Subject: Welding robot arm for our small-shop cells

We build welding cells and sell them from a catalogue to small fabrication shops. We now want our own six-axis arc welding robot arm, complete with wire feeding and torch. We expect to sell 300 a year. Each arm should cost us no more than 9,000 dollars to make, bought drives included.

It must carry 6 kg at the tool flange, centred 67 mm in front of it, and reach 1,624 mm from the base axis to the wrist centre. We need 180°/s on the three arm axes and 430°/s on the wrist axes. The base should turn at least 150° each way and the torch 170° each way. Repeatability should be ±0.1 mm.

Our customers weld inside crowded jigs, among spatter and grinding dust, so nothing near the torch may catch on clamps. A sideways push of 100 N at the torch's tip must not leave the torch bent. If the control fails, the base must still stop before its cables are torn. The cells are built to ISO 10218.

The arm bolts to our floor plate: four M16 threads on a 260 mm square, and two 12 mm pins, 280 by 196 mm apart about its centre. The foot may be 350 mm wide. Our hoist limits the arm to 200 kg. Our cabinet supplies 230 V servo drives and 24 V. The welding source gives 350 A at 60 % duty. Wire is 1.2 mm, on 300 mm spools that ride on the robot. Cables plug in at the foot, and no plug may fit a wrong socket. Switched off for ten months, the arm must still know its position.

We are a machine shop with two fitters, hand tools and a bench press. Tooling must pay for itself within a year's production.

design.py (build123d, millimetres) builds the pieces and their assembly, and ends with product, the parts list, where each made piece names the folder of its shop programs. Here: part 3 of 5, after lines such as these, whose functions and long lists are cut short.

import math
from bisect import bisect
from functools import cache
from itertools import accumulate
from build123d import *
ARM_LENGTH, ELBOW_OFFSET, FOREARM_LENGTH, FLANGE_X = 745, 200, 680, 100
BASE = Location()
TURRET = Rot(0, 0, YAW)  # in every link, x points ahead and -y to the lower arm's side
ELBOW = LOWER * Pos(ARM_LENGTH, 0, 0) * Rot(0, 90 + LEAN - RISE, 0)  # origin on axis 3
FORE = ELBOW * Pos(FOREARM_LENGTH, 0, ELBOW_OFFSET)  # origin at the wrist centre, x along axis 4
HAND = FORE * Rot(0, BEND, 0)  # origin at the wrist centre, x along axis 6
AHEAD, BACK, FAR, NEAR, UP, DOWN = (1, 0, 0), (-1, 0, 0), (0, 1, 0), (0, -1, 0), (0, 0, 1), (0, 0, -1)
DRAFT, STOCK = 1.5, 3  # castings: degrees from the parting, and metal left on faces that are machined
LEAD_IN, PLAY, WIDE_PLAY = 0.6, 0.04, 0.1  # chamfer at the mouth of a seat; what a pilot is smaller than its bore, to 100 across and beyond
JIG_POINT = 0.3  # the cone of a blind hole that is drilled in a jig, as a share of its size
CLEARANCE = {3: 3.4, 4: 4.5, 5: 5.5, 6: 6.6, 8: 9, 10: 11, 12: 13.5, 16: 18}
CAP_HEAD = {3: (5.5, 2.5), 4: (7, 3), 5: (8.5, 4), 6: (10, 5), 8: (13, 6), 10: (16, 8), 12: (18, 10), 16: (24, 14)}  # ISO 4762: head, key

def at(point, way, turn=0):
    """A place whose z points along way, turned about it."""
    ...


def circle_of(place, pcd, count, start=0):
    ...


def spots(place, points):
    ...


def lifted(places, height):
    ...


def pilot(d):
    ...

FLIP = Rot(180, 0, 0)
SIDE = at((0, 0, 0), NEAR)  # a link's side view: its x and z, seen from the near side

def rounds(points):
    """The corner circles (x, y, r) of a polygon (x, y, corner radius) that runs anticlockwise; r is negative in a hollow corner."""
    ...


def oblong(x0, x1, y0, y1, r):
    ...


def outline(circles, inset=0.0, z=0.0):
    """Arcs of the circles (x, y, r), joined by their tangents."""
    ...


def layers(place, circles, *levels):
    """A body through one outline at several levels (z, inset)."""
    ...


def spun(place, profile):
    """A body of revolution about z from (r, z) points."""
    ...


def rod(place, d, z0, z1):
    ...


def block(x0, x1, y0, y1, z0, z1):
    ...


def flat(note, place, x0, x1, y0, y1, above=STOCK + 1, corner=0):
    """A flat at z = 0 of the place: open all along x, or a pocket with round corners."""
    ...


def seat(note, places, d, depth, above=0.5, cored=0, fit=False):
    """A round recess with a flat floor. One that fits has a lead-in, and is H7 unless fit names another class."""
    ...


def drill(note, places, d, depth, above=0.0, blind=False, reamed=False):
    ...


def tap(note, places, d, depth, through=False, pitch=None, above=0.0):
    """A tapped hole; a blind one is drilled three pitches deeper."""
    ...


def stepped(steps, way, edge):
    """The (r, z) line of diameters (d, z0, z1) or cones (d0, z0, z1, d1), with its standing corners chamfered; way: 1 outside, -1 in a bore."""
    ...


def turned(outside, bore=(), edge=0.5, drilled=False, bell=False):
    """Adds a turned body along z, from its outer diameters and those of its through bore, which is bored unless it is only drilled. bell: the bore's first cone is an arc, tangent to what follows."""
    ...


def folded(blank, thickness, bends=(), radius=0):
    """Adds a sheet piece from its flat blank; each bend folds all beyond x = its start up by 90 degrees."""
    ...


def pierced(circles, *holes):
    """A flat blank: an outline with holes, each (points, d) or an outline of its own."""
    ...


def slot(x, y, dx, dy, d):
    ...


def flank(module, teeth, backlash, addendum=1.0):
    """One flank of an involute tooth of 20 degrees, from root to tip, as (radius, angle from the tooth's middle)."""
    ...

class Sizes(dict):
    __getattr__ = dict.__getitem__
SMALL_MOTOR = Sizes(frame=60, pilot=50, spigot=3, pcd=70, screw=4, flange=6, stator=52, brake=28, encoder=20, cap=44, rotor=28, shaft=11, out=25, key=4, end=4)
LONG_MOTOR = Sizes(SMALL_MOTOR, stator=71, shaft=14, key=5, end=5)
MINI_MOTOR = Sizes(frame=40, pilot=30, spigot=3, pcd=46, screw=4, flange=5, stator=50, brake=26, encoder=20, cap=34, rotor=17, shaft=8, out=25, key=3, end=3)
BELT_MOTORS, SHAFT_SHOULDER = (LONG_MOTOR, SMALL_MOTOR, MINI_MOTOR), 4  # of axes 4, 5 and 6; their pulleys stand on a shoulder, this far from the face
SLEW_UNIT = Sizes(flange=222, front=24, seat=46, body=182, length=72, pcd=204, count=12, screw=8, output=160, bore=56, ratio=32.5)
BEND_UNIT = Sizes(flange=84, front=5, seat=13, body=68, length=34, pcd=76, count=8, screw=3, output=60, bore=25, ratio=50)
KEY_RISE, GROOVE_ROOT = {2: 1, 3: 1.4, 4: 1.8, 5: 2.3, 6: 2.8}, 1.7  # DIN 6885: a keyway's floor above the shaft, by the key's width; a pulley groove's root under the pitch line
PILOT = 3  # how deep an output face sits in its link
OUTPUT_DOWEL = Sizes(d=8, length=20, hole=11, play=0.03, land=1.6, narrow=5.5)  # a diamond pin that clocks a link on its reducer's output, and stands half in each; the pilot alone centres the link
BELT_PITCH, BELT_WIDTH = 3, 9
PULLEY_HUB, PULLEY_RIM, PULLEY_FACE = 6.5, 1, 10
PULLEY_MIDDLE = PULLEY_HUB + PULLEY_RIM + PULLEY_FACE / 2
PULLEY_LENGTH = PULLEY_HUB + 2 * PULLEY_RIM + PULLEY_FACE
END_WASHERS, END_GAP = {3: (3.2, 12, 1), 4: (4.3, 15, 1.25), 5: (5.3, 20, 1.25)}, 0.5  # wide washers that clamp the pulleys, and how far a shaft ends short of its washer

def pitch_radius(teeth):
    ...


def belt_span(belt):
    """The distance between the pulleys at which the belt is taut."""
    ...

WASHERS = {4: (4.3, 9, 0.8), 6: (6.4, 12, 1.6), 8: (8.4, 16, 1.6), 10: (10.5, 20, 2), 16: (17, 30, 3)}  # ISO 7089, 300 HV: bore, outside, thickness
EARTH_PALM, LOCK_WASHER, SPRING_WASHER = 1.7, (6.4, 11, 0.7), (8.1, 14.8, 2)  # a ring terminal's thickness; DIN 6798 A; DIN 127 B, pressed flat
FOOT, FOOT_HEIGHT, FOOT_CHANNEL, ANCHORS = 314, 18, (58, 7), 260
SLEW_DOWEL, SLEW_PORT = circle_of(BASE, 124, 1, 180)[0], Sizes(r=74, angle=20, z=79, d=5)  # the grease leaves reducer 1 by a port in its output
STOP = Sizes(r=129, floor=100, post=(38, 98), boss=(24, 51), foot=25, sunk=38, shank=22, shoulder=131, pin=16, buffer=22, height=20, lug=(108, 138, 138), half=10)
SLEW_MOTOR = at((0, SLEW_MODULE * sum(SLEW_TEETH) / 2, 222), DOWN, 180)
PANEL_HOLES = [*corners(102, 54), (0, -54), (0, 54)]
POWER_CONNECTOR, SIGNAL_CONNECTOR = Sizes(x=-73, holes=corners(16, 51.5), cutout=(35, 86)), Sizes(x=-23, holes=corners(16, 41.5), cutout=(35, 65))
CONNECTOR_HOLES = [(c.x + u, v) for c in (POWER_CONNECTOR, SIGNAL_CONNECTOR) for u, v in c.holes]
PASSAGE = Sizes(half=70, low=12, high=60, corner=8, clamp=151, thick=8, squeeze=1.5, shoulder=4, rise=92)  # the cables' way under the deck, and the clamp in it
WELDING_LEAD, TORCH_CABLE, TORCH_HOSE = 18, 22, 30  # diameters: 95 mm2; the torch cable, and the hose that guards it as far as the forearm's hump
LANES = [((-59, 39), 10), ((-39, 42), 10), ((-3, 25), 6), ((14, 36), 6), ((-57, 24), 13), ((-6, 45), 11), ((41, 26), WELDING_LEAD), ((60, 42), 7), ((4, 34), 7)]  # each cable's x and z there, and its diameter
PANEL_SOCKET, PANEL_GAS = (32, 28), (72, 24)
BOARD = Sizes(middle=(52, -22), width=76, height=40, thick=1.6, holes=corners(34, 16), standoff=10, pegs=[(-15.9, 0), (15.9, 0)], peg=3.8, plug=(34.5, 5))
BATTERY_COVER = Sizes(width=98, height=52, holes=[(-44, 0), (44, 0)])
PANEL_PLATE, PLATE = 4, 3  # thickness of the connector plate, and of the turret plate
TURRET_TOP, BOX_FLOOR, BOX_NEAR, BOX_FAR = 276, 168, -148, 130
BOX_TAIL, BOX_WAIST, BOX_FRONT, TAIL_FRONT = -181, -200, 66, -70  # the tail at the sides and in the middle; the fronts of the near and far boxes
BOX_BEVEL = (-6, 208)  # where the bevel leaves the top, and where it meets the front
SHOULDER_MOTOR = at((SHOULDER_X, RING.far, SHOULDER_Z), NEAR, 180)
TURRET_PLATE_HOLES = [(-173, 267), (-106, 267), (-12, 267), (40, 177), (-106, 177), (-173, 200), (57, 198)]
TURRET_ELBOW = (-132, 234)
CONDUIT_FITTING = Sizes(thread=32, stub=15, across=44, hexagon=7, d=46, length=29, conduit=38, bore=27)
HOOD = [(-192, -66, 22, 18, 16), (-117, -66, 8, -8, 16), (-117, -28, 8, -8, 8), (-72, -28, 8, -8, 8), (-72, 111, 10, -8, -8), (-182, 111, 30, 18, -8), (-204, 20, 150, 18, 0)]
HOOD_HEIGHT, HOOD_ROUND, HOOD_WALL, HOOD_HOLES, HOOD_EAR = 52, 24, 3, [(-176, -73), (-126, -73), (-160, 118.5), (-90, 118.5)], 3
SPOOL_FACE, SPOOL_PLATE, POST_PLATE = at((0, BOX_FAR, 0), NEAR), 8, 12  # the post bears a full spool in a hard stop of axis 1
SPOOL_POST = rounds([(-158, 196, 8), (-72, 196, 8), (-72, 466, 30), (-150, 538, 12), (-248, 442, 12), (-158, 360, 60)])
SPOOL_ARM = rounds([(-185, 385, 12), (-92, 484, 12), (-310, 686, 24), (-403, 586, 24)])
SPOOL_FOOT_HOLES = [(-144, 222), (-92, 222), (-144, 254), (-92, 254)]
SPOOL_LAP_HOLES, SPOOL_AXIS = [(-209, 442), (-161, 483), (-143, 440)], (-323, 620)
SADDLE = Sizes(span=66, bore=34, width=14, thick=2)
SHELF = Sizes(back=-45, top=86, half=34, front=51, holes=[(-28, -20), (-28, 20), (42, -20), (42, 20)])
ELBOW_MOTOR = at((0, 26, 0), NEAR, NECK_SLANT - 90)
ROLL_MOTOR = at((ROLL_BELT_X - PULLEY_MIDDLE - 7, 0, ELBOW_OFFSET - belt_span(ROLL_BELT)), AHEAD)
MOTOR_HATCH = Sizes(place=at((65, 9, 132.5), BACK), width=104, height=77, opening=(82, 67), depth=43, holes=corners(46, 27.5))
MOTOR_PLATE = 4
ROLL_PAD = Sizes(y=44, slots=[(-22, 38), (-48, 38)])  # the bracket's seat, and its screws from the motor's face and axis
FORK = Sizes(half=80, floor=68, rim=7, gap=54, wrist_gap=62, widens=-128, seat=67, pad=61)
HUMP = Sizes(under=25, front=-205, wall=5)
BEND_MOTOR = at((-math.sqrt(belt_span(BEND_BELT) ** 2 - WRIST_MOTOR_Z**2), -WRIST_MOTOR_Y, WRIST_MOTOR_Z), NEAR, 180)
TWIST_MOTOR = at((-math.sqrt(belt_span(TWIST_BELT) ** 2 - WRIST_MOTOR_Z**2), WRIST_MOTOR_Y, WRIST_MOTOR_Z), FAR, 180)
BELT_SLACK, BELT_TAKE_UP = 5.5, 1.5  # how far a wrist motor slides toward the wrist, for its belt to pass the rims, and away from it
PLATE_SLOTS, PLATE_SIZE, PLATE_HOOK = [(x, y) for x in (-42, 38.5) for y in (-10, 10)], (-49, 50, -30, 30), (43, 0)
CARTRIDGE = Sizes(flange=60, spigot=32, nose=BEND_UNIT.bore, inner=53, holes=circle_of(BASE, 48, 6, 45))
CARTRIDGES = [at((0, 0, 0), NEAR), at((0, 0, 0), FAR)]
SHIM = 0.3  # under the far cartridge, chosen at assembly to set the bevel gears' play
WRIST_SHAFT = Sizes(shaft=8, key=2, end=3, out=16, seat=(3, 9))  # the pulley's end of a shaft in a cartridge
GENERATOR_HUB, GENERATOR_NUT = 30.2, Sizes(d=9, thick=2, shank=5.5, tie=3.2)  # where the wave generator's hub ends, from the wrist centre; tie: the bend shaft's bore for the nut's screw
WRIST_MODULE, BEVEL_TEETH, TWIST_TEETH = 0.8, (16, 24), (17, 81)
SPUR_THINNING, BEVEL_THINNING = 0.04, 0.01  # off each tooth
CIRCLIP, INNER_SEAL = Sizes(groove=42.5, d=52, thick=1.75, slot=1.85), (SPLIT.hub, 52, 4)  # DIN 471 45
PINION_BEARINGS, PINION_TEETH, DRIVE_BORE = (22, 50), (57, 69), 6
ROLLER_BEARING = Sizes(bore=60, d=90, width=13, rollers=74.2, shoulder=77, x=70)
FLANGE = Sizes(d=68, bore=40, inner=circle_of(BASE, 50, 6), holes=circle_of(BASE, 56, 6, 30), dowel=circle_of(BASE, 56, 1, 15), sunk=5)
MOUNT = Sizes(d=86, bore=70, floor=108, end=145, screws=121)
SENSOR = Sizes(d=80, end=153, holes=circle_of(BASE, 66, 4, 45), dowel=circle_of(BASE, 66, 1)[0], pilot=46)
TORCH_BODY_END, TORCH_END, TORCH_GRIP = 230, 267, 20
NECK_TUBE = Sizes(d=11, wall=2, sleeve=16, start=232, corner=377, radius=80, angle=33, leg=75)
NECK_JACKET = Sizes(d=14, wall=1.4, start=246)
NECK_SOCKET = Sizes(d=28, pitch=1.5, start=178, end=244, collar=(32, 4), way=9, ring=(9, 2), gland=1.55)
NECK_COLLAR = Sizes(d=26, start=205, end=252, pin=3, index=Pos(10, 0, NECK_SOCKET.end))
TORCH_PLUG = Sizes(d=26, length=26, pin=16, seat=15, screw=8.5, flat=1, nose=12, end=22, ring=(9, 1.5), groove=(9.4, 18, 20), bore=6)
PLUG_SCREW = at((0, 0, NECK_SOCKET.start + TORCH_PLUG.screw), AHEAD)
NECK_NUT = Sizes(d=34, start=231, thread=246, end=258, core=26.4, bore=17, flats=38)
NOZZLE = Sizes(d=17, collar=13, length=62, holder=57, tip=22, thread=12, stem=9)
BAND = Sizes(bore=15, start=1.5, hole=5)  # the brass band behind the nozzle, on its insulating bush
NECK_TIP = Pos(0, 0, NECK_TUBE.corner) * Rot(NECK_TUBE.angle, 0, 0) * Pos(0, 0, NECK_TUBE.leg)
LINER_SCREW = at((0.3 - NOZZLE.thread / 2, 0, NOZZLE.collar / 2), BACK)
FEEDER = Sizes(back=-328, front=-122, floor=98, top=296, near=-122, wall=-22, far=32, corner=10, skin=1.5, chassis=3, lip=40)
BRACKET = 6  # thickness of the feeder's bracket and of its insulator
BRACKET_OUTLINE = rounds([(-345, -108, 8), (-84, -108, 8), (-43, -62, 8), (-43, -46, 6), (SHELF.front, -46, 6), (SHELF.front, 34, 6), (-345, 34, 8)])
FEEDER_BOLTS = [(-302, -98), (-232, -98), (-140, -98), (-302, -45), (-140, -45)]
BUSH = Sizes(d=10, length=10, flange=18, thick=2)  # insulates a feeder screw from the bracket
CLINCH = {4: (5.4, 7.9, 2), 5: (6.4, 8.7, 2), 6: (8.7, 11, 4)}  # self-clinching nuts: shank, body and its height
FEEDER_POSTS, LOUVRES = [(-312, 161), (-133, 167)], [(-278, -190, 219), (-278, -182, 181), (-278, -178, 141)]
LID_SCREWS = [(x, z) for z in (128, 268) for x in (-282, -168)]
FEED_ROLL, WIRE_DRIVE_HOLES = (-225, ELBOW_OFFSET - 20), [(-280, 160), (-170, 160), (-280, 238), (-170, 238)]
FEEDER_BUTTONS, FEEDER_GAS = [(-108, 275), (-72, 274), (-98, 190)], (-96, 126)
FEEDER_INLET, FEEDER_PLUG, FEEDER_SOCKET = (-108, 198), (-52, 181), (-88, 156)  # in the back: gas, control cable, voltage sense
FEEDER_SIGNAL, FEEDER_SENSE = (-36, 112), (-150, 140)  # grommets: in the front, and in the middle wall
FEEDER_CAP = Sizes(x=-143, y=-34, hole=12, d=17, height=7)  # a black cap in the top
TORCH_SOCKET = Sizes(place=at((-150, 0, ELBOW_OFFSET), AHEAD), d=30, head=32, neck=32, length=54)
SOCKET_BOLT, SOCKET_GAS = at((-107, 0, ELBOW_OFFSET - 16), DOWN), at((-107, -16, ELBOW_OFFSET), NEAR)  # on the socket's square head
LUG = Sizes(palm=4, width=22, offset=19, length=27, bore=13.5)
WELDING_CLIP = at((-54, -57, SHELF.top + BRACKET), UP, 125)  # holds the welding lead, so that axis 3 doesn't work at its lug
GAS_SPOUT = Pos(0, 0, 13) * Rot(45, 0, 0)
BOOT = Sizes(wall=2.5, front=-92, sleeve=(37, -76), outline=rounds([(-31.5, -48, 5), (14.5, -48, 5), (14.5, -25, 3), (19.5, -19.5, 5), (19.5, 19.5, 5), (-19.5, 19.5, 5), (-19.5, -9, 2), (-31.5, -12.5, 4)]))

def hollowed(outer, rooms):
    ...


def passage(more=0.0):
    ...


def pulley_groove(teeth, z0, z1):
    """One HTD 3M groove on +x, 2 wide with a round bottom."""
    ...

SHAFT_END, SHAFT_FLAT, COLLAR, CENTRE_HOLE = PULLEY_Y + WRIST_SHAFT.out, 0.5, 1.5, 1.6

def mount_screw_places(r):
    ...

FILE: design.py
def make_torch_body():
    """Insulates the neck from the arm; a spigot and a dowel place it on the sensor."""
    start, socket = SENSOR.end, NECK_SOCKET
    ledge = socket.start + socket.collar[1]
    with BuildPart() as body:
        turned([(pilot(SENSOR.pilot), start - PILOT, start), (86, start, 176), (86, 176, 186, 66), (66, 186, 194, 61), (61, 194, 220, 55), (55, 220, TORCH_BODY_END, 41)],
               [(FLANGE.bore, start - PILOT, socket.start), (socket.collar[0] + 0.5, socket.start, ledge), (socket.d + 0.1, ledge, TORCH_BODY_END)], edge=0.8)
        heads = lifted(SENSOR.holes, start + TORCH_GRIP)
        seat("counterbores", heads, 8, 0, above=36)
        drill("screw holes", [p * FLIP for p in lifted(SENSOR.holes, start)], CLEARANCE[4], TORCH_GRIP + 0.5)
        drill("dowel hole", SENSOR.dowel * Pos(0, 0, start) * FLIP, 4, 7, blind=True, reamed=True)
        drill("way to the plug's screw", PLUG_SCREW * Pos(0, 0, 38), 8.5, 38 - socket.d / 2 + 2)  # on the far side; the live screw lies 15 deep, out of a finger's reach
    return body.part


def make_neck_socket():
    """Takes wire, gas and current from the torch cable into the neck. Its front face is the contact, and carries the index pin; M28 x 1.5 for the nut"""
    s, p = NECK_SOCKET, TORCH_PLUG
    nose, floor, step, ledge = s.start + p.end + 0.5, NECK_COLLAR.start - s.gland, NECK_COLLAR.start - 0.3, s.start + s.collar[1]
    with BuildPart() as socket:
        turned([(s.collar[0], s.start, ledge), (s.d, ledge, s.end)],
               [(p.nose, s.start, nose), (s.way, nose, floor), (s.ring[0] + 2 * s.ring[1] + 0.2, floor, step), (NECK_JACKET.d + 0.1, step, s.end)], drilled=True)
        drill("bore for the torch cable's plug", at((0, 0, s.start), DOWN), p.pin, p.seat, blind=JIG_POINT, reamed=True)  # its cone leads the O-ring in
        tap("thread for the plug's screw", PLUG_SCREW * Pos(0, 0, s.d / 2), 8, (s.d - p.pin) / 2 + 1.5, through=True)
        drill("hole for the index pin", NECK_COLLAR.index, NECK_COLLAR.pin, 7, blind=JIG_POINT, reamed=True)
    return socket.part


def make_neck_collar():
    """The neck's shank and collar. Conductor and jacket are brazed into it in a jig that holds the tip, so that every neck has the same tool point"""
    c, n, j, face = NECK_COLLAR, NECK_TUBE, NECK_JACKET, NECK_SOCKET.end
    with BuildPart() as collar:
        turned([(j.d, c.start, face), (c.d, face, c.end)], [(n.d - 2 * n.wall, c.start, n.start), (n.d + 0.1, n.start, j.start), (j.d + 0.1, j.start, c.end)], edge=0.3, drilled=True)
        drill("index hole", c.index * FLIP, c.pin, c.end - face + 0.5, reamed=True)
    return collar.part


def make_neck_nut():
    """Draws the neck's collar against the socket's face, and its end onto the O-ring"""
    n = NECK_NUT
    with BuildPart() as nut:
        turned([(n.d, n.start, n.end)], [(NECK_SOCKET.d, n.start, n.thread), (n.core, n.thread, NECK_COLLAR.end), (n.bore, NECK_COLLAR.end, n.end)], edge=0.6)
    return nut.part


def make_nut_cap():
    """The insulating grip of the neck's nut."""
    n, start = NECK_NUT, TORCH_BODY_END + 0.5
    with BuildPart() as cap:
        turned([(41, start, n.end + 1), (41, n.end + 1, TORCH_END, 25)], [(n.d + 0.1, start, n.end), (n.bore, n.end, TORCH_END)], drilled=True)
        for turn in (0, 180):
            flat("spanner flat", at((0, 0, NECK_SOCKET.end), UP, turn), -16, 16, n.flats / 2, n.flats / 2 + 10, above=TORCH_END - NECK_SOCKET.end - 4)
    return cap.part


def along_neck(d, bore, start):
    """Adds a tube that follows the neck from z = start to its end."""
    n = NECK_TUBE
    lead = n.radius * math.tan(math.radians(n.angle / 2))
    corner, way = Vector(0, 0, n.corner), Vector(0, -math.sin(math.radians(n.angle)), math.cos(math.radians(n.angle)))
    with BuildLine() as path:
        Line((0, 0, start), corner - Vector(0, 0, lead))
        TangentArc(corner - Vector(0, 0, lead), corner + way * lead, tangent=UP)
        Line(corner + way * lead, corner + way * n.leg)
    with BuildSketch(Plane.XY.offset(start)) as wall:
        Circle(d / 2)
        Circle(bore / 2, mode=Mode.SUBTRACT)
    sweep(wall.sketch, path=path.line)


def make_torch_neck():
    """The conductor, inside its steel jacket and the insulating sleeve."""
    n = NECK_TUBE
    with BuildPart() as neck:
        along_neck(n.d, n.d - 2 * n.wall, n.start)
        tap("thread for the tip holder", NECK_TIP, NOZZLE.stem, 12, pitch=1)
    return neck.part


def make_neck_jacket():
    """Bears the neck's load: it keeps its strength in brazing, and stays straight up to 200 N at the tip"""
    j = NECK_JACKET
    with BuildPart() as jacket:
        along_neck(j.d, j.d - 2 * j.wall, j.start)
    return jacket.part


def make_band_bush():
    """Covers the live tip holder and its set screw, from the neck's sleeve to the nozzle's insert; the nozzle clamps it."""
    n = NOZZLE
    with BuildPart() as bush:
        turned([(n.d, 0, BAND.start), (BAND.bore - 0.1, BAND.start, n.collar)], [(n.thread + 0.1, 0, n.collar)], edge=0.2, drilled=True)
    return bush.part


def make_nozzle_band():
    """Shields the bush from spatter, and touches nothing live; the bush shows through its hole."""
    n = NOZZLE
    with BuildPart() as band:
        turned([(n.d, BAND.start, n.collar)], [(BAND.bore, BAND.start, n.collar)], edge=0.2, drilled=True)
        drill("sight hole", at((-n.d / 2, 0, (BAND.start + n.collar) / 2), BACK), BAND.hole, 2)
    return band.part

# ================================================================ sheet pieces
def make_connector_plate():
    (x, y), w, h = BOARD.middle, BOARD.width / 2 + 1, BOARD.height / 2 + 1
    cutouts = [oblong(c.x - c.cutout[0] / 2, c.x + c.cutout[0] / 2, -c.cutout[1] / 2, c.cutout[1] / 2, 2) for c in (POWER_CONNECTOR, SIGNAL_CONNECTOR)]
    with BuildPart() as plate:
        folded(pierced(oblong(-109, 109, -61, 61, 6), (PANEL_HOLES, CLEARANCE[5]), ([PANEL_SOCKET], 24.4), ([PANEL_GAS], 12.4), *cutouts, oblong(x - w, x + w, y - h, y + h, 2)), PANEL_PLATE)
        tap("threads for the connectors", spots(Pos(0, 0, PANEL_PLATE), CONNECTOR_HOLES), 4, PANEL_PLATE, through=True)
        tap("threads for the battery cover", spots(Pos(x, y, PANEL_PLATE), BATTERY_COVER.holes), 4, PANEL_PLATE, through=True)
    return plate.part


def make_battery_cover():
    """Carries the battery board, which comes out with it for a change of the cell"""
    c = BATTERY_COVER
    with BuildPart() as cover:
        folded(pierced(oblong(-c.width / 2, c.width / 2, -c.height / 2, c.height / 2, 5), (c.holes, CLEARANCE[4])), PANEL_PLATE)
        drill("holes for the board's standoffs", spots(Pos(0, 0, PANEL_PLATE), BOARD.holes), CLEARANCE[3], PANEL_PLATE + 0.5)
    return cover.part


def make_cartridge_shim():
    c = CARTRIDGE
    with BuildPart() as shim:
        folded(Face(Wire.make_circle(c.flange / 2), [Wire.make_circle(c.spigot / 2 + 0.3), *[Wire.make_circle(CLEARANCE[4] / 2).moved(p) for p in c.holes]]), SHIM)
    return shim.part


def make_harness_clamp():
    """Grips the cables where they enter the drum, so that they twist in the tube and don't pull at their plugs"""
    # a knife slit runs from each hole to the edge, so that a cable with its plug goes in sideways; the slits are left off
    with BuildPart() as clamp:
        folded(pierced(passage(PASSAGE.squeeze), *[([lane], d) for lane, d in LANES]), PASSAGE.thick)
    return clamp.part


def make_turret_plate():
    edge = rounds([(BOX_TAIL, BOX_FLOOR + 1, 26), (BOX_FRONT, BOX_FLOOR + 1, 8), (BOX_FRONT, BOX_BEVEL[1], 12), (BOX_BEVEL[0], TURRET_TOP - 1, 12), (BOX_TAIL, TURRET_TOP - 1, 4)])
    with BuildPart() as plate:
        folded(pierced(edge, (TURRET_PLATE_HOLES, CLEARANCE[5]), ([TURRET_ELBOW], 32.4)), PLATE)
    return plate.part


def make_motor_hatch():
    h = MOTOR_HATCH
    with BuildPart() as hatch:
        folded(pierced(oblong(-h.width / 2, h.width / 2, -h.height / 2, h.height / 2, 5), (h.holes, CLEARANCE[4])), PLATE)
    return hatch.part


def make_spool_post():
    with BuildPart() as post:
        folded(pierced(SPOOL_POST), POST_PLATE)
        drill("screw holes", spots(Pos(0, 0, POST_PLATE), SPOOL_FOOT_HOLES + SPOOL_LAP_HOLES), CLEARANCE[8], POST_PLATE + 0.5)
    return post.part


def make_spool_arm():
    with BuildPart() as arm:
        folded(pierced(SPOOL_ARM, ([SPOOL_AXIS], CLEARANCE[12])), SPOOL_PLATE)
        tap("threads for the post", spots(Pos(0, 0, SPOOL_PLATE), SPOOL_LAP_HOLES), 8, SPOOL_PLATE, through=True)
    return arm.part


def motor_seat(m):
    """The threads for a belt's motor, in the active plate."""
    tap("threads for the motor", circle_of(Pos(0, 0, MOTOR_PLATE), m.pcd, 4, 45), m.screw, MOTOR_PLATE, through=True)


def motor_plate(m):
    """Slotted, to slacken and tighten a wrist belt; a spring balance hooks into the hole at its end."""
    slots = [slot(u + (BELT_SLACK - BELT_TAKE_UP) / 2, v, (BELT_SLACK + BELT_TAKE_UP) / 2, 0, CLEARANCE[4]) for u, v in PLATE_SLOTS]
    with BuildPart() as plate:
        folded(pierced(oblong(*PLATE_SIZE, 7), ([(0, 0)], m.pilot + 0.3), ([PLATE_HOOK], 5), *slots), MOTOR_PLATE)
        motor_seat(m)
    return plate.part


def make_motor_plate():
    return motor_plate(SMALL_MOTOR)


def make_mini_motor_plate():
    return motor_plate(MINI_MOTOR)


def make_roll_motor_bracket():
    """An angle whose slotted foot tightens the belt of axis 4. The motor stands on the inside of the flat leg"""
    t, half = MOTOR_PLATE, LONG_MOTOR.frame / 2
    start = ROLL_PAD.y - 2 * t
    foot = start + math.pi / 2 * 1.38 * t - t  # where, in the flat, the foot passes the motor's face
    edge = rounds([(-half - 1, -half - 1, 7), (foot + 12, -half - 1, 4), (foot + 12, -47.5, 5), (foot + 58, -47.5, 7), (foot + 58, -8, 7), (foot + 14, half + 1, 7), (-half - 1, half + 1, 7)])
    with BuildPart() as bracket:
        folded(pierced(edge, ([(0, 0)], LONG_MOTOR.pilot + 0.3), *[slot(foot - x, -z, 0, 2, CLEARANCE[6]) for x, z in ROLL_PAD.slots]), t, [start], t)
        motor_seat(LONG_MOTOR)
    return bracket.part


def make_feeder_bracket():
    with BuildPart() as bracket:
        folded(pierced(BRACKET_OUTLINE, (SHELF.holes, CLEARANCE[6]), (FEEDER_BOLTS, BUSH.d + 0.2)), BRACKET)
        tap("thread for the welding lead's clip", Pos(0, 0, -SHELF.top) * WELDING_CLIP, 5, BRACKET, through=True)
    return bracket.part


def make_feeder_insulator():
    """Parts the feeder's case from the arm, so that no welding current can cross the bearings."""
    with BuildPart() as insulator:
        folded(pierced(oblong(-345, -94, -108, 34, 8), (FEEDER_BOLTS, BUSH.d + 0.2)), BRACKET)
    return insulator.part


def make_feeder_chassis():
    """Floor and middle wall in one angle. In the flat, y is the distance back from the elbow"""
    f, t = FEEDER, FEEDER.chassis
    start = f.wall - t
    foot = start + math.pi / 2 * 1.38 * t - 2 * t - f.floor  # added to a height on the wall, gives its place in the flat
    on_wall = lambda points: [(foot + z, -x) for x, z in points]
    inner = f.skin + 0.05
    edge = rounds([(f.near + 1, -f.front + inner, 2), (foot + f.top - inner, -f.front + inner, f.corner - inner), (foot + f.top - inner, -f.back - inner, f.corner - inner), (f.near + 1, -f.back - inner, 2)])
    with BuildPart() as chassis:
        folded(pierced(edge, (on_wall([FEED_ROLL]), 64), (on_wall([FEEDER_SENSE]), 12), (on_wall(FEEDER_POSTS + LID_SCREWS), CLINCH[4][0]), (on_wall(WIRE_DRIVE_HOLES), CLINCH[5][0]),
                       ([(y, -x) for x, y in FEEDER_BOLTS], CLINCH[6][0])), t, [start], t)
    return chassis.part


def make_feeder_case():
    """Front, top and a lip of the back in one strip. In the flat, x runs up the front from the floor."""
    f, radius = FEEDER, FEEDER.corner - FEEDER.skin
    bend = math.pi / 2 * (radius + 0.5 * f.skin)
    leg, roof = f.top - f.floor - f.corner, f.front - f.back - 2 * f.corner
    length = leg + roof + 2 * bend + f.lip - f.corner
    on_front = lambda points: [(z - f.floor, y) for y, z in points]
    cap = (leg + bend + f.front - f.corner - FEEDER_CAP.x, FEEDER_CAP.y)
    with BuildPart() as case:
        folded(pierced(oblong(0, length, f.near, f.wall + f.chassis, 1), (on_front([*FEEDER_BUTTONS, FEEDER_GAS]), 12.4), (on_front([FEEDER_SIGNAL]), 8), ([cap], FEEDER_CAP.hole)),
               f.skin, [leg, leg + bend + roof], radius)
    return case.part


def make_feeder_back():
    """x and y are the elbow's y and z"""
    f = FEEDER
    with BuildPart() as back:
        folded(pierced(oblong(f.near, f.wall + f.chassis, f.floor, f.top - f.lip, 1), ([FEEDER_INLET], 12.4), ([FEEDER_PLUG], 20.4), ([FEEDER_SOCKET], 24.4)), f.skin)
    return back.part


def make_feeder_side():
    f = FEEDER
    edge = rounds([(f.back, f.floor, 2), (f.front, f.floor, 2), (f.front, f.top, f.corner), (f.back, f.top, f.corner)])
    with BuildPart() as side:
        folded(pierced(edge, (FEEDER_POSTS, CLEARANCE[4]), *[slot((x0 + x1) / 2, z, (x1 - x0) / 2, 0, 2) for x0, x1, z in LOUVRES]), f.skin)
    return side.part


# ================================================================ moulded covers, open toward -z
def hood_body(inset, foot):
    """The hood, or its room: a drafted skirt from z = foot, and a top that rounds off in a quarter ellipse."""
    def level(z, fall):
        return outline(rounds([(x + u * fall, y + v * fall, r) for x, y, r, u, v in HOOD]), inset, z)

    start, slope = HOOD_HEIGHT - HOOD_ROUND, math.tan(math.radians(DRAFT)) / 8
    turns = [math.radians(a) for a in (10, 26, 42, 58, 74)]
    rise = [(math.sin(t) - math.sin(turns[0])) / (math.sin(turns[-1]) - math.sin(turns[0])) for t in turns]
    dome = [level(start + (HOOD_ROUND - inset) * k, start * slope + math.cos(turns[0]) - math.cos(t)) for k, t in zip(rise, turns)]
    return Solid.make_loft([level(foot, foot * slope), dome[0]], ruled=True) + Solid.make_loft(dome)


@cache
def turret_hood_bodies():
    h, wall = HOOD_HEIGHT, HOOD_WALL
    with BuildPart() as outer:
        add(hood_body(0, 0))
        with BuildSketch():
            with Locations(*HOOD_HOLES):
                RectangleRounded(16, 18, 6)
        extrude(amount=HOOD_EAR)
        with Locations(*HOOD_HOLES):
            Cylinder(CLEARANCE[5] / 2, 3 * HOOD_EAR, mode=Mode.SUBTRACT)
        add(layers(BASE, oblong(-142, -102, 60, 101, 12), (h - wall, 0), (h + 1, -0.2)), mode=Mode.SUBTRACT)  # the leads' way out
    return outer.part, [hood_body(wall, -1)]


def make_turret_hood():
    """Covers the hatch through which the leads of motors 1 and 2 leave the turret."""
    with BuildPart() as hood:
        hollowed(*turret_hood_bodies())
    return hood.part


LID_WALL, LID_BOSSES = 3, [(-x, z) for x, z in LID_SCREWS]


@cache
def feeder_lid_bodies():
    f, wall = FEEDER, LID_WALL
    h, edge = f.far - f.wall - f.chassis, oblong(-f.front, -f.back, f.floor + 4, f.top - 2, 12)
    skin = layers(BASE, edge, (0, 0), (h - 8, 0.8), (h - 2.5, 3), (h, 8))
    with BuildPart() as outer:
        add(skin)
        add([spun(p, [(0, 0), (2.3, 0), (2.3, wall), (4.2, wall), (5, h), (0, h)]) for p in spots(BASE, LID_BOSSES)], mode=Mode.SUBTRACT)
    with BuildPart() as room:
        add(layers(BASE, edge, (-1, wall), (h - 9, wall + 0.8), (h - 5, wall + 2.4), (h - wall, 9)))
        add([spun(p, [(0, 0), (6.5, 0), (7.4, h), (0, h)]) for p in spots(BASE, LID_BOSSES)], mode=Mode.SUBTRACT)
        for x, d in ((f.front, 38), (f.back, 16)):  # notches for the torch socket and the wire's inlet
            notch = [(0, -f.wall - f.chassis, d / 2), (0, -30, d / 2 + 1.5)]
            add(layers(at((-x, ELBOW_OFFSET, 0), AHEAD), notch, (-8, 0), (8, 0)) & skin)
    return outer.part, [room.part]


def make_feeder_lid():
    """Over the feed rolls; x and y are the elbow's -x and z."""
    with BuildPart() as lid:
        hollowed(*feeder_lid_bodies())
    return lid.part


def make_socket_bush():
    """Insulates the torch socket from the feeder's case, and fills the notch in its lid."""
    s = TORCH_SOCKET
    with BuildPart() as bush:
        front = FEEDER.front - s.place.position.X
        turned([(37, 0, front), (33.6, front, s.neck - 0.2)], [(s.d + 0.2, 0, s.neck - 0.2)])
    return bush.part


def make_socket_boot():
    """Covers the torch socket's head and the welding lead's lug, and closes against the feeder's front; in the socket's frame."""
    b, x = BOOT, TORCH_SOCKET.place.position.X
    back, front, lug = FEEDER.front + 0.3 - x, b.front - x, SOCKET_BOLT.position.X - x
    with BuildPart() as boot:
        add([layers(BASE, b.outline, (back, 0), (front - 1, 0), (front, 1)), rod(BASE, b.sleeve[0], front, b.sleeve[1] - x)])
        add([layers(BASE, b.outline, (back - 1, b.wall), (front - b.wall, b.wall)), rod(BASE, 31, back, b.sleeve[1] - x)], mode=Mode.SUBTRACT)
        add(layers(at((-LUG.offset, -40, lug), NEAR), slot(0, -15, 0, 15, WELDING_LEAD + 1.5), (0, 0), (10, 0)), mode=Mode.SUBTRACT)  # the lead's way in
        add(rod(at((-10, 0, lug), BACK), 8.4, 0, 15), mode=Mode.SUBTRACT)  # the gas nipple passes here, and holds the boot on
    return boot.part


def make_battery_board():
    """Backs up the six encoders while the controller is off"""
    with BuildPart() as board:
        with BuildSketch():
            Rectangle(BOARD.width, BOARD.height)
            with Locations(*BOARD.holes):
                Circle(1.6, mode=Mode.SUBTRACT)
            with Locations(*BOARD.pegs):  # for the cell holder
                Circle(BOARD.peg / 2, mode=Mode.SUBTRACT)
        extrude(amount=BOARD.thick)
    return board.part


# ================================================================ bought pieces
def hexagon(across, z0, z1):
    return Solid.extrude(Face(Wire.make_polygon([p.position for p in circle_of(Pos(0, 0, z0), across / math.cos(math.pi / 6), 6)])), (0, 0, z1 - z0))


def keyway(motor, z0, z1, play=0.0):
    return block(0, motor.shaft / 2 + KEY_RISE[motor.key] - play * 10, -motor.key / 2 + play, motor.key / 2 - play, z0, z1)


def bought(*bodies, less=()):
    """A bought piece, modelled simply: its bodies, less its bores."""
    with BuildPart() as piece:
        add(list(bodies))
        if less:
            add(list(less), mode=Mode.SUBTRACT)
    return piece.part


def tube(bore, d, z0, z1):
    return spun(BASE, [(bore / 2, z0), (d / 2, z0), (d / 2, z1), (bore / 2, z1)])


def flatted(d, z0, z1):
    return rod(BASE, d, z0, z1) - block(d / 2 - SHAFT_FLAT, d, -d, d, z0 - 1, z1 + 1)


@cache
def make_screw(name):
    """ISO 4762 cap screws, ISO 7380 button heads and ISO 4026 set screws, such as "ISO4762 M8x40"."""
    standard, size = name.split(" M")
    d, length = map(int, size.split("x"))
    head, key = CAP_HEAD[d]
    tip = min(0.12 * d, 0.6)
    shank = [(0, -length), (d / 2 - tip, -length), (d / 2, tip - length), (d / 2, 0)]
    if standard == "ISO4026":
        return bought(spun(BASE, [*shank, (0, 0)]), less=[hexagon(d / 2, -0.4 * length, 1)])
    if standard == "ISO7380":
        return bought(spun(BASE, [*shank, (0.95 * d, 0), (0.95 * d, 0.08 * d), (0.75 * d, 0.35 * d), (0.4 * d, 0.55 * d), (0, 0.55 * d)]), less=[hexagon(0.6 * d, 0.2 * d, d)])
    return bought(spun(BASE, [*shank, (head / 2, 0), (head / 2, 0.9 * d), (head / 2 - 0.1 * d, d), (0, d)]), less=[hexagon(key, 0.45 * d, d + 1)])


@cache
def make_nut(d, across, height):
    return bought(hexagon(across, 0, height), less=[rod(BASE, d, -1, height + 1)])


def make_clinch_nut(d):
    shank, body, height = CLINCH[d]
    return bought(tube(d, shank, -0.9, 0), tube(d, body, 0, height))


def make_standoff(d, across, length, stud=0):
    holes = [rod(BASE, d, length - 10, length)] if stud else [rod(BASE, d, 0, length)]
    return bought(hexagon(across, 0, length), *([rod(BASE, d, -stud, 0)] if stud else []), less=holes)


def make_dowel(d, length):
    return bought(spun(BASE, stepped([(d, 0, length)], 1, d / 10) + [(0, length), (0, 0)]))


def make_output_dowel():
    """A round shank (m6) and a diamond head (e7). Pressed in with its lands across the radius, which is x, it bears only round the axis"""
    p = OUTPUT_DOWEL
    half, head, edge = p.length / 2, p.d - p.play, p.d / 10
    tip = math.sqrt(head**2 - p.land**2) / 2 * p.narrow / (p.narrow - p.land)
    diamond = Solid.extrude(Face(Wire.make_polygon([(p.narrow / 2, 0, half), (0, tip, half), (-p.narrow / 2, 0, half), (0, -tip, half)])), (0, 0, half))
    pin = spun(BASE, stepped([(p.d, 0, half), (head, half, p.length)], 1, edge) + [(0, p.length), (0, 0)])
    return bought(pin, less=[rod(BASE, 2 * p.d, half, p.length) - diamond])


def make_stop_buffer():
    """Stretched over its pin"""
    return bought(tube(STOP.pin - 0.5, STOP.buffer, 0, STOP.height))


def make_key():
    """DIN 6885 A 2 x 2 x 8, in its shaft's coordinates."""
    s = WRIST_SHAFT
    return bought(layers(at((s.shaft / 2, 0, 0), AHEAD, 90), slot(sum(s.seat) / 2, 0, (s.seat[1] - s.seat[0]) / 2, 0, s.key), (-1.2, 0), (s.key - 1.2, 0)))


def make_circlip():
    """DIN 471 45; its taper and eyes are left off"""
    return bought(tube(CIRCLIP.groove, CIRCLIP.d, 0, CIRCLIP.thick), less=[block(0, CIRCLIP.d, -2, 2, -1, 3)])


def make_ball_bearing_ring(bearing, outer):
    bore, ring, d, width = bearing
    return bought(tube(ring + 0.1, d, 0, width) if outer else tube(bore, ring, 0, width))


def make_roller_bearing_ring(outer):
    """Crossed roller bearing 60 x 90 x 13; the row of rollers is one ridge on the inner ring."""
    b = ROLLER_BEARING
    p, h, c = b.rollers / 2, 3.5, b.width / 2
    if outer:
        return bought(spun(BASE, [(p + 0.25, 0), (b.d / 2, 0), (b.d / 2, b.width), (p + 0.25, b.width), (p + 0.25, c + h), (p + 0.25 + h, c), (p + 0.25, c - h)]))
    return bought(spun(BASE, [(b.bore / 2, 0), (p - 0.25, 0), (p - 0.25, c - h), (p, c - h), (p + h + 0.2, c), (p, c + h), (p - 0.25, c + h), (p - 0.25, b.width), (b.bore / 2, b.width)]))


def make_shaft_seal(d, outside, width):
    """DIN 3760 A: a cup with one sprung lip. It is drawn as fitted; free, it is 0.3 larger outside and about 1 smaller at the lip"""
    r, h = d / 2, (outside - d) / 2
    shape = [(0.93, 0), (1, 0.1), (1, 0.9), (0.93, 1), (0.72, 1), (0.72, 0.28), (0.36, 0.28), (0.36, 0.9), (0.2, 0.95), (0, 0.72), (0.18, 0.28), (0.2, 0)]
    return bought(spun(BASE, [(r + a * h, b * width) for a, b in shape]))


def motor_frame(m, z0, z1):
    """A length of a motor's housing, with its corners cut back for the screws."""
    half, across = m.frame / 2 - 0.5, m.pcd / 2 - CAP_HEAD[m.screw][0] / 2 - 0.8
    return block(-half, half, -half, half, z0, z1) & block(-across, across, -across, across, z0 - 1, z1 + 1).moved(Rot(0, 0, 45))


def make_motor_stator(m):
    """Flange, housing and windings; the flange's face is z = 0 and the shaft points up."""
    half = m.frame / 2
    return bought(layers(BASE, oblong(-half, half, -half, half, m.frame / 10), (-m.flange, 0), (0, 0)), motor_frame(m, -m.stator, -m.flange), rod(BASE, pilot(m.pilot), 0, m.spigot),
                  less=[rod(BASE, m.shaft + 0.06, -m.stator, m.spigot), rod(BASE, m.rotor + 1, 8 - m.stator, -m.flange - 4), *[rod(p, CLEARANCE[m.screw], -m.flange, 0) for p in circle_of(BASE, m.pcd, 4, 45)]])


def make_motor_rotor(m):
    """Shaft with its key and end thread, magnets, brake disc and code disc."""
    brake, end = -m.stator - m.brake / 2, -m.stator - m.brake - m.encoder / 2
    shoulder = [rod(BASE, m.shaft + 3, m.spigot + 0.2, SHAFT_SHOULDER)] if m in BELT_MOTORS else []
    return bought(rod(BASE, m.shaft, end, m.out), rod(BASE, m.rotor, 8.2 - m.stator, -m.flange - 4.2), rod(BASE, 0.7 * m.frame, brake - 2, brake + 2), rod(BASE, 0.6 * m.cap, end, end + 1.5),
                  keyway(m, m.spigot + 6, m.out - 3, 0.01), *shoulder, less=[rod(BASE, m.end, m.out - 3 * m.end, m.out)])


def make_motor_brake(m):
    """The spring-applied brake. All but the forearm's motors have their power plug here, on +x."""
    middle = -m.stator - m.brake / 2
    plug = [rod(at((m.frame / 2 - 2, 0, middle), AHEAD), m.frame / 5, 0, m.frame / 7)] if m not in BELT_MOTORS[1:] else []
    return bought(motor_frame(m, -m.stator - m.brake, -m.stator), *plug, less=[rod(BASE, m.shaft + 1, -m.stator - m.brake, -m.stator), rod(BASE, 0.7 * m.frame + 2, middle - 2.2, middle + 2.2)])


def make_motor_encoder(m):
    """The cap with the absolute encoder; its plug is on +x. The forearm's motors have both their plugs on its back."""
    top = -m.stator - m.brake
    end = top - m.encoder
    cap = spun(BASE, [(0, end), (m.cap / 2 - 3, end), (m.cap / 2, end + 3), (m.cap / 2, top), (0, top)])
    plugs = [rod(Pos(0, y), d, end - 9, end) for y, d in ((-8, 11), (8, 9))] if m in BELT_MOTORS[1:] else [rod(at((m.cap / 2 - 2, 0, top - m.encoder / 2), AHEAD), 0.6 * m.encoder, 0, m.frame / 7)]
    return bought(cap, *plugs, less=[rod(BASE, 0.6 * m.cap + 4, top - m.encoder / 2 - 2, top)])


def race(u, r, play):
    """The line between a reducer's case and its output, with the ridge of the main bearing; from the back to the front."""
    z = -(u.front + u.seat) / 2
    return [(r + play, z - 3.5 - play), (r + 3.5 + play, z), (r + play, z + 3.5 + play)]


def input_race(r, start):
    """The ridge of a hollow input's bearing."""
    return [(r, start - 8), (r + 2.5, start - 10.5), (r, start - 13)]


def make_reducer_case(u, start, back=0):
    """z = 0 is the output's face, and the reducer lies below it. back: the bore of a rear wall, if it has one."""
    r, b, f = pilot(u.output) / 2 + 0.07, pilot(u.body) / 2, u.flange / 2
    nose = min(b, u.pcd / 2 - CAP_HEAD[u.screw][0] / 2 - 0.5)
    rear = [(back / 2, -u.length), (back / 2, 3 - u.length), (r, 3 - u.length)] if back else [(r, -u.length)]
    return bought(spun(BASE, [*rear, *race(u, r, 0), (r, -PILOT - 1), (nose, -PILOT - 1), (nose, -u.front), (f, -u.front), (f, -u.seat), (b, -u.seat), (b, 1 - u.length), (b - 1, -u.length)]),
                  less=[rod(p, CLEARANCE[u.screw], -u.seat, -u.front) for p in circle_of(BASE, u.pcd, u.count, start)])


def make_reducer_output(u, holes, screw, depth, inner=None, dowel=None):
    """inner: diameter and depth at which the room for a hollow input or a wave generator begins."""
    less = [rod(p, screw, -depth, 0) for p in holes] + ([rod(dowel, OUTPUT_DOWEL.d, -OUTPUT_DOWEL.length / 2, 0)] if dowel is not None else [])
    if u is SLEW_UNIT:
        less.append(rod(Rot(0, 0, -SLEW_PORT.angle) * Pos(SLEW_PORT.r), SLEW_PORT.d, -u.length, 0))
    r, end = pilot(u.output) / 2, 4 - u.length
    groove = input_race(inner[0] / 2, inner[1] - 0.1) if inner and u is not BEND_UNIT else []
    room = [(u.bore / 2, inner[1]), (inner[0] / 2, inner[1]), *groove, (inner[0] / 2, end)] if inner else [(u.bore / 2, end)]
    return bought(spun(BASE, [(r, end), *race(u, r, 0), (r, -0.5), (r - 0.5, 0), (u.bore / 2, 0), *room]), less=less)


def make_hollow_input(u, d, start, end, holes, screw):
    """The hollow input shaft of reducer 1 or 4, with the threads for its gear or pulley."""
    return bought(spun(BASE, [(u.bore / 2, end), (u.bore / 2, start), (d / 2, start), *input_race(d / 2, start), (d / 2, end)]), less=[rod(p, screw, end, end + 3 * screw) for p in holes])


def make_input_gear(m, hub, length):
    """The input gear of reducer 2 or 3, in its motor's coordinates; its teeth are not drawn"""
    return bought(rod(BASE, hub, m.spigot + 1, m.out + 4), rod(BASE, m.shaft, m.out + 4, length), less=[rod(BASE, m.shaft + PLAY / 2, 0, m.out), keyway(m, 0, m.out), rod(BASE, CLEARANCE[m.end], 0, length)])


def make_wave_generator():
    return bought(rod(BASE, 49, -27, -19), rod(BASE, 18, GENERATOR_HUB - FORK.pad, CARTRIDGE.inner - COLLAR - FORK.pad), less=[flatted(DRIVE_BORE, -31, 0)])


def make_pulley(teeth, m, stand=0):
    """HTD 3M with two rims, keyed on +x to the shaft m. z = 0 lies stand above the motor's face; the hub reaches down to the shaft's shoulder, and the end washer lies in a recess."""
    r, top, foot = pitch_radius(teeth) - 0.38, PULLEY_HUB + PULLEY_RIM, min(SHAFT_SHOULDER - stand, 0)
    wheel = rod(BASE, 2 * r, top, top + PULLEY_FACE).cut(*[pulley_groove(teeth, top - 1, top + PULLEY_FACE + 1).moved(p) for p in circle_of(BASE, 0, teeth)])
    return bought(wheel, rod(BASE, m.shaft + 2.4, foot, foot + 0.5), rod(BASE, m.shaft + 9, foot + 0.5, PULLEY_HUB), *[rod(BASE, 2 * r + 4, z, z + PULLEY_RIM) for z in (PULLEY_HUB, top + PULLEY_FACE)],
                  less=[rod(BASE, m.shaft + PLAY / 2, foot - 1, PULLEY_LENGTH + 1), keyway(m, foot - 1, PULLEY_LENGTH + 1), rod(BASE, END_WASHERS[m.end][1] + 1, m.out - stand + END_GAP, PULLEY_LENGTH + 1)])


def belt_drive(belt, motor, hub, driven):
    """Where the belt lies, how far along it its first tooth is, and how the motor's rotor stands, so that the teeth lie in both pulleys' grooves."""
    r1, r2, span = pitch_radius(belt[0]), pitch_radius(belt[1]), belt_span(belt)
    a, wheel = math.asin((r1 - r2) / span), Plane(motor.inverse() * driven)
    line = math.atan2(wheel.origin.Y, wheel.origin.X)
    first = (span * math.cos(a) + (math.pi / 2 - a + line - math.atan2(wheel.x_dir.Y, wheel.x_dir.X)) * r2) % BELT_PITCH
    return Sizes(place=motor * Pos(0, 0, hub + PULLEY_MIDDLE) * Rot(0, 0, math.degrees(line)), first=first, hub=hub, rotor=motor * Rot(0, 0, math.degrees(line + math.pi / 2 - a - first / r1)))


def make_belt(belt, first):
    """Round the motor's pulley at the origin and the driven one on +x."""
    r1, r2, span = pitch_radius(belt[0]), pitch_radius(belt[1]), belt_span(belt)
    a = math.asin((r1 - r2) / span)
    run, wrap = span * math.cos(a), r2 * (math.pi - 2 * a)

    def on(s, h):  # s along the pitch line, clockwise from the top of the motor's pulley, and h outside it
        s %= belt[2] * BELT_PITCH
        if s < run:
            return (r1 + h) * math.sin(a) + s * math.cos(a), (r1 + h) * math.cos(a) - s * math.sin(a)
        if s < run + wrap:
            t = math.pi / 2 - a - (s - run) / r2
            return span + (r2 + h) * math.cos(t), (r2 + h) * math.sin(t)
        if (s := s - run - wrap) < run:
            return span + (r2 + h) * math.sin(a) - s * math.cos(a), -(r2 + h) * math.cos(a) - s * math.sin(a)
        t = a - math.pi / 2 - (s - run) / r1
        return (r1 + h) * math.cos(t), (r1 + h) * math.sin(t)

    teeth = Wire.make_polygon([(*on(first + k * BELT_PITCH + u, h), 0) for k in range(belt[2]) for u, h in ((-0.95, -0.34), (-0.45, -1.45), (0.45, -1.45), (0.95, -0.34))])
    return bought(Solid.extrude(Face(outline([(0, 0, r1 + 0.8), (span, 0, r2 + 0.8)]), [teeth]), (0, 0, BELT_WIDTH)).moved(Pos(0, 0, -BELT_WIDTH / 2)))


def make_bevel_gear(teeth, mate, hub, end):
    """A straight bevel gear with a flatted bore; the cones' apex is the origin, and one tooth lies on +x."""
    m, face = WRIST_MODULE, 3.4
    cone, reach = math.atan2(teeth, mate), m * math.hypot(teeth, mate) / 2
    virtual = teeth / math.cos(cone)
    heel = lambda h, k=1: (k * (reach * math.sin(cone) + h * math.cos(cone)), k * (reach * math.cos(cone) - h * math.sin(cone)))
    side = [(heel(r - m * virtual / 2), a / math.cos(cone)) for r, a in flank(m, virtual, BEVEL_THINNING)]
    tooth = [(p, -a) for p, a in side] + side[::-1]
    ring = lambda z: Wire.make_polygon([(r * z / h * math.cos(a + k * math.tau / teeth), r * z / h * math.sin(a + k * math.tau / teeth), z) for k in range(teeth) for (r, h), a in tooth])
    toe, root = 1 - face / reach, heel(-1.6 * m)
    blank = spun(BASE, [(0, heel(-1.6 * m, toe)[1]), heel(-1.6 * m, toe), heel(0.95 * m, toe), heel(0.95 * m), root, (0, root[1])])
    return bought(blank & Solid.make_loft([ring(2), ring(14)], ruled=True), rod(BASE, hub, root[1] - 0.2, end), less=[flatted(DRIVE_BORE, 0, end + 1)])


def make_eye_bolt():
    """DIN 580 M12."""
    return bought(spun(BASE, [(0, -20.5), (5, -20.5), (6, -19.5), (6, 0), (15, 0), (15, 4.5), (4, 10), (0, 10)]), Solid.make_torus(21, 6).moved(at((0, 0, 26), NEAR)))


def make_grease_nipple():
    """DIN 71412 A M6."""
    return bought(hexagon(7, 0, 3), spun(BASE, [(0, -5.5), (3, -5.5), (3, 3), (2.2, 5), (2.2, 6), (3.25, 7.5), (2, 10), (0, 10)]))


@cache
def make_saddle():
    """A two-hole pipe saddle on z = 0; its feet lie along x."""
    s, r = SADDLE, SADDLE.bore / 2
    arch = lambda r, y: layers(SIDE, slot(0, (s.bore / 2 - 60) / 2, 0, (s.bore / 2 + 60) / 2, 2 * r), (-y, 0), (y, 0))
    return bought(arch(r + s.thick, s.width / 2) & block(-50, 50, -20, 20, 3, 50), layers(BASE, slot(0, 0, s.span / 2, 0, s.width - 0.2), (3, 0), (3 + s.thick, 0)), *[rod(p, s.width - 0.4, 0, 3) for p in circle_of(BASE, s.span, 2)],
                  less=[arch(r, s.width), *[rod(p, CLEARANCE[5], -1, 9) for p in circle_of(BASE, s.span, 2)]])


def make_p_clip(d):
    """Its foot lies on z = 0, and the loop toward +y."""
    loop = at((0, d / 2 + 12, d / 2 + 2), AHEAD)
    return bought(rod(loop, d + 3.6, -6, 6), block(-6, 6, -7, d / 2 + 10, 0, 2), less=[rod(loop, d + 0.6, -7, 7), rod(BASE, CLEARANCE[5], -1, 3)])


def make_conduit_elbow(thread, d, height, length, stub):
    """A 90 degree conduit fitting: its thread points down from z = 0, its mouth along +x."""
    mouth = at((0, 0, height), AHEAD)
    knee = lambda r: Solid.make_sphere(r).moved(Pos(0, 0, height))
    collar = [rod(mouth, d - 3, length - 0.1, length + 4), *[rod(mouth, d - 1, length + z, length + z + 3) for z in (4, 9, 14)], rod(mouth, d - 3, length + 4, length + 16)]
    return bought(rod(BASE, d - 1.2, 0, height), knee(d / 2), rod(mouth, d - 0.6, 0, length), *collar, rod(BASE, thread, -stub, 0),
                  less=[rod(BASE, thread - 5, -stub, height), knee(d / 2 - 3), rod(mouth, d - 8, 0, length + 20)])


def make_conduit_fitting():
    """A straight fitting whose claws grip the conduit's ribs; its thread points down from z = 0."""
    f = CONDUIT_FITTING
    body = stepped([(f.d - 3, f.hexagon, f.hexagon + 4), (f.d, f.hexagon + 4, f.length)], 1, 1)
    return bought(rod(BASE, f.thread, -f.stub, 0), hexagon(f.across, 0, f.hexagon), spun(BASE, [(0, f.hexagon), *body, (0, f.length)]),
                  less=[rod(BASE, f.bore, -f.stub, f.length), rod(BASE, f.conduit + 0.4, f.hexagon, f.length)])


def make_heavy_connector(c):
    """A bulkhead housing with its insert and locking pegs, on z = 0."""
    y = c.holes[-1][1]
    return bought(layers(BASE, oblong(-21.5, 21.5, -y - 5, y + 5, 4), (0, 0), (4, 0)), layers(BASE, oblong(-19, 19, 5.5 - y, y - 5.5, 5), (4, 0), (28, 0)), block(-17, 17, 11.5 - y, y - 11.5, -12, 0),
                  *[rod(at((0, v, 18), AHEAD), 7, -23, 23) for v in (15.5 - y, y - 15.5)],
                  less=[layers(BASE, oblong(-16, 16, 8.5 - y, y - 8.5, 3), (14, 0), (29, 0)), *[rod(p, CLEARANCE[4], -1, 5) for p in spots(BASE, c.holes)],
                        *[rod(Pos(u, 12 * k), 3, 4, 15) for u in (-9, 0, 9) for k in range(-3, 4) if 12 * abs(k) < y - 12]])


def make_panel_part(thread, stub, head, height, hole=0, top=None):
    """A button, socket or plug for a panel at z = 0, with its thread below for a nut."""
    crown = [rod(BASE, top[0], height, height + top[1])] if top else []
    return bought(spun(BASE, [(0, -stub), (thread / 2, -stub), (thread / 2, 0), (head / 2, 0), (head / 2, height - 1), (head / 2 - 1, height), (0, height)]), *crown, less=[rod(BASE, hole, 1, 99)] if hole else [])

def make_gas_fitting():
    """A brass bulkhead fitting M12 x 1 for a hose of 7 outside."""
    return bought(rod(BASE, 12, -12, 0), hexagon(19, 0, 8), rod(BASE, 12, 8, 16), hexagon(15, 16, 30), rod(BASE, 10, 30, 38), less=[rod(BASE, 5, -13, 39)])


def make_gas_inlet():
    """A bulkhead quick coupling M12 x 1 with its angled nipple, which points along +y."""
    nipple = at((0, 0, 58), FAR)
    return bought(rod(BASE, 12, -12, 0), hexagon(22, 0, 8), rod(BASE, 24, 8, 46), rod(BASE, 18, 46, 65), rod(nipple, 10, 0, 18), less=[rod(BASE, 5, -13, 61), rod(nipple, 4.8, 0, 19)])


def make_sense_plug():
    """A panel socket with its angled plug, whose lead leaves along +y."""
    return bought(make_panel_part(24, 10, 32, 30, top=(16, 20)), Solid.make_sphere(18).moved(Pos(0, 0, 60)), rod(at((0, 0, 18), FAR), 12, 0, 20))


def make_gas_valve():
    """A 2/2 solenoid valve; its outlet is on z = 0, and takes the gas fitting."""
    return bought(block(-13, 13, -13, 13, -42, 0), rod(at((0, 10, -24), FAR), 26, 0, 36), rod(BASE, 8, -56, -42), less=[rod(BASE, 12, -13, 0), rod(BASE, 5, -57, 0)])


def make_wire_drive():
    """Insulating feed plate, guides, pressure roll and gear motor, in the elbow's frame"""
    f, (x, z), wire = FEEDER, FEED_ROLL, at((0, 0, ELBOW_OFFSET), AHEAD)
    face = f.wall + f.chassis
    return bought(layers(SIDE, oblong(-292, -158, 150, 250, 8), (-face - 9, 0), (-face, 0)), rod(at((x, 0, z), NEAR), 60, -face, 112), rod(at((x, 0, z + 36.2), NEAR), 30, -6, -face - 8),
                  block(-285, -255, face + 8, 12, 186, 214), block(-195, -150, face + 8, 17, 183, 217), rod(wire, 12, f.back - 10, -280), block(-262, -186, face + 8, -7, 224, 232), rod(at((-190, -2, 217), UP), 14, -1, 44),
                  less=[rod(at((x, 0, z), NEAR), 10.06, 0, 60), rod(at((x, 0, z), NEAR), 20.1, 40, 46), rod(wire, 3, -400, -100), rod(wire, 24, -168, -150), *[rod(at((u, 0, v), NEAR), CLEARANCE[5], 0, 20) for u, v in WIRE_DRIVE_HOLES]])


def make_feed_roll():
    """The driven roll on its shaft, with a groove for wire of 1.2"""
    return bought(spun(BASE, [(0, -6), (20.5, -6), (20.5, -0.8), (19.5, 0), (20.5, 0.8), (20.5, 6), (5, 6), (5, 40.1), (10, 40.1), (10, 45.9), (5, 45.9), (5, 59), (0, 59)]))


def make_torch_socket():
    """The brass socket that takes wire, gas and current into the torch cable; its square head has a thread for the lug's screw, and a gas port."""
    s, half = TORCH_SOCKET, TORCH_SOCKET.head / 2
    bolt, gas = (s.place.inverse() * p for p in (SOCKET_BOLT, SOCKET_GAS))
    return bought(rod(BASE, 24, -16, 0), rod(BASE, s.d, 0, s.neck), layers(BASE, oblong(-half, half, -half, half, 3), (s.neck, 0), (s.length, 0)),
                  less=[rod(BASE, 4, -17, s.length + 1), rod(bolt, 8, -11, 0), rod(gas, 8, -8, 0), rod(gas, 3.5, -half, 0)])


def make_welding_lug():
    """An angled tube lug for 95 mm2; its palm lies on z = 0, and the barrel stands on +y."""
    barrel, palm = Pos(0, LUG.offset), [(0, 0, LUG.width / 2), (0, LUG.offset, WELDING_LEAD / 2 + 0.1)]
    return bought(layers(BASE, palm, (0, 0), (LUG.palm, 0)), rod(barrel, WELDING_LEAD, LUG.palm, LUG.length), less=[rod(BASE, 8.4, -1, 5), rod(barrel, LUG.bore, 8, LUG.length)])


def make_gas_nipple():
    """An angled brass nipple on an insulating stem M8 x 1, so that it isn't live; its hose leaves aslant, toward -y."""
    return bought(rod(BASE, 8, -7, 3.5), hexagon(14, 3.5, 19), rod(GAS_SPOUT, 9, 0, 16), less=[rod(BASE, 3.5, -8, 14), rod(GAS_SPOUT, 3.4, 0, 17)])


def make_insulating_bush():
    return bought(tube(6.2, BUSH.d, -BUSH.length, 0), tube(6.2, BUSH.flange, 0, BUSH.thick))


def make_neck_sleeve():
    with BuildPart() as sleeve:
        along_neck(NECK_TUBE.sleeve, NECK_JACKET.d, NECK_COLLAR.end)
    return sleeve.part


def make_collision_sensor():
    """Its sprung plate carries the torch, and opens the stop circuit when that is knocked aside."""
    return bought(spun(BASE, [(FLANGE.bore / 2, MOUNT.floor + 5), (MOUNT.bore / 2 - PLAY, MOUNT.floor + 5), (MOUNT.bore / 2 - PLAY, MOUNT.end), (SENSOR.d / 2, MOUNT.end), (SENSOR.d / 2, SENSOR.end), (FLANGE.bore / 2, SENSOR.end)]),
                  less=[rod(BASE, SENSOR.pilot, SENSOR.end - PILOT - 0.5, SENSOR.end), rod(SENSOR.dowel, 4, SENSOR.end - 6, SENSOR.end), *[rod(p, 4, SENSOR.end - 12, SENSOR.end) for p in SENSOR.holes],
                        *[rod(p, 3, -8, 1) for p in mount_screw_places(MOUNT.bore / 2)]])


def make_o_ring(bore, cord):
    return bought(Solid.make_torus((bore + cord) / 2, cord / 2))


def make_torch_plug():
    """The front end of the torch cable: a pin with a flat for the set screw, and a nose with an O-ring"""
    p, (root, z0, z1) = TORCH_PLUG, TORCH_PLUG.groove
    steps = [(p.d, -p.length, 0), (p.pin - PLAY, 0, p.seat - 0.5), (p.nose - 0.1, p.seat - 0.5, z0), (root, z0, z1), (p.nose - 0.1, z1, p.end)]
    return bought(spun(BASE, [*stepped(steps, 1, 0.3), (p.bore / 2, p.end), (p.bore / 2, -p.length)]), less=[block(p.pin / 2 - p.flat, p.pin, -p.pin, p.pin, p.screw - 4.3, p.screw + 4.3)])


def make_tip_holder():
    """Screws into the neck and takes the liner's end and the contact tip; four holes let the gas out into the nozzle."""
    n = NOZZLE
    holes = [rod(p * at((0, 0, n.collar + 21), AHEAD), 2, 0, 5) for p in circle_of(BASE, 0, 4)]
    return bought(rod(BASE, n.stem, -10, 0), rod(BASE, n.thread, 0, n.collar + 14), rod(BASE, 9, n.collar + 14, n.holder),
                  less=[rod(BASE, 5.5, -11, n.collar + 26), rod(BASE, 4.1, 0, n.holder), rod(BASE, 6, n.holder - 8, n.holder), rod(LINER_SCREW, 4, -5, 1), *holes])


def make_gas_nozzle():
    """Its thread and back face are an insulating insert, which is drawn as one with the shell"""
    n = NOZZLE
    shell = stepped([(n.d, 0, 22), (n.d + 1, 22, 36), (n.d, 36, n.length, 13)], 1, 0.3)
    grooves = [tube(n.d, n.d + 2, n.collar + z, n.collar + z + 1) for z in (25, 28.5, 32)]  # round its grip
    return bought(spun(Pos(0, 0, n.collar), shell + stepped([(n.thread, 0, 14), (13, 14, 46), (11, 46, n.length)], -1, 0)[::-1]), less=grooves)


def make_contact_tip():
    """M6 x 28, for wire of 1.2."""
    return bought(spun(BASE, [(0.7, -6), (3, -6), (3, 0), (4, 0), (4, 12), (2.6, NOZZLE.tip), (0.7, NOZZLE.tip)]))


def make_spool_hub():
    """With brake and retaining cap, for a wire spool of bore 50.5 and width 103 (EN ISO 544, S 300)"""
    return bought(rod(BASE, 70, 0, 6), rod(BASE, 50, 6, 110), rod(BASE, 62, 110, 116), less=[rod(BASE, CLEARANCE[12], -1, 17), rod(BASE, 30, 16, 117)])


def make_lock_nut():
    """ISO 7040 M12."""
    return bought(make_nut(12, 18, 10.8), tube(12, 16.9, 10.8, 14.4))


def make_anchor():
    """M16, into the floor plate of the welding cell; drawn down to the floor"""
    return make_screw(f"ISO4762 M16x{FOOT_HEIGHT + WASHERS[16][2]}")


def make_washer(sizes):
    bore, outside, thick = sizes
    return bought(tube(bore, outside, 0, thick))


def make_drain_plug():
    """DIN 906 M8 x 1; its taper is left off"""
    return bought(rod(BASE, 8, -8, 0), less=[hexagon(4, -4, 1)])


def make_earth_terminal():
    """A ring terminal M6 for 6 mm2; the wire leaves along +x."""
    barrel = at((0, 0, 2.75), AHEAD)
    return bought(layers(BASE, slot(3.5, 0, 3.5, 0, 10), (0, 0), (EARTH_PALM, 0)), rod(barrel, 5.4, 9, 18), less=[rod(BASE, 6.4, -1, 3), rod(barrel, 3.8, 12.5, 19)])


def make_hole_plug():
    """A blind grommet; its barb catches behind the hump's front wall."""
    back = -HUMP.wall - 0.7
    return bought(spun(BASE, [(0, back - 3.5), (9.4, back - 3.5), (11, back - 0.6), (11, back), (9.9, back), (9.9, 0), (12, 0), (11, 1.5), (0, 2)]))


def make_case_cap():
    """A domed blanking plug; its barb catches under the sheet."""
    c, r, under = FEEDER_CAP, FEEDER_CAP.hole / 2, -FEEDER.skin
    return bought(spun(BASE, [(0, under - 2.5), (r - 0.5, under - 2.5), (r + 0.7, under - 0.5), (r + 0.7, under), (r, under), (r, 0), (c.d / 2, 0), (c.d / 2, c.height - 3), (r - 1, c.height), (0, c.height)]))


def make_grommet(hole, bore, panel):
    """For a panel that lies below z = 0; it is pushed in from above. The inner lip is drawn half as wide as it is"""
    r, lip = hole / 2, hole / 2 + max(2, hole / 10)
    barb = (r + lip) / 2
    return bought(spun(BASE, [(bore / 2, -panel - 2), (r, -panel - 2), (barb, -panel - 0.5), (barb, -panel), (r, -panel), (r, 0), (lip, 0), (lip - 1, 2), (bore / 2, 2)]))


# ================================================================ where the units and the screws stand
MOTOR_1, MOTOR_2, MOTOR_3 = TURRET * SLEW_MOTOR, TURRET * SHOULDER_MOTOR, ELBOW * ELBOW_MOTOR
MOTOR_4, MOTOR_5, MOTOR_6 = ELBOW * ROLL_MOTOR, FORE * BEND_MOTOR, FORE * TWIST_MOTOR
NEAR_CARTRIDGE, FAR_CARTRIDGE = (FORE * c for c in CARTRIDGES)
TWIST_INPUT = HAND * at((0, 0, 0), FAR, 5.5 * 360 / BEVEL_TEETH[0])  # a gap faces the wheel's tooth
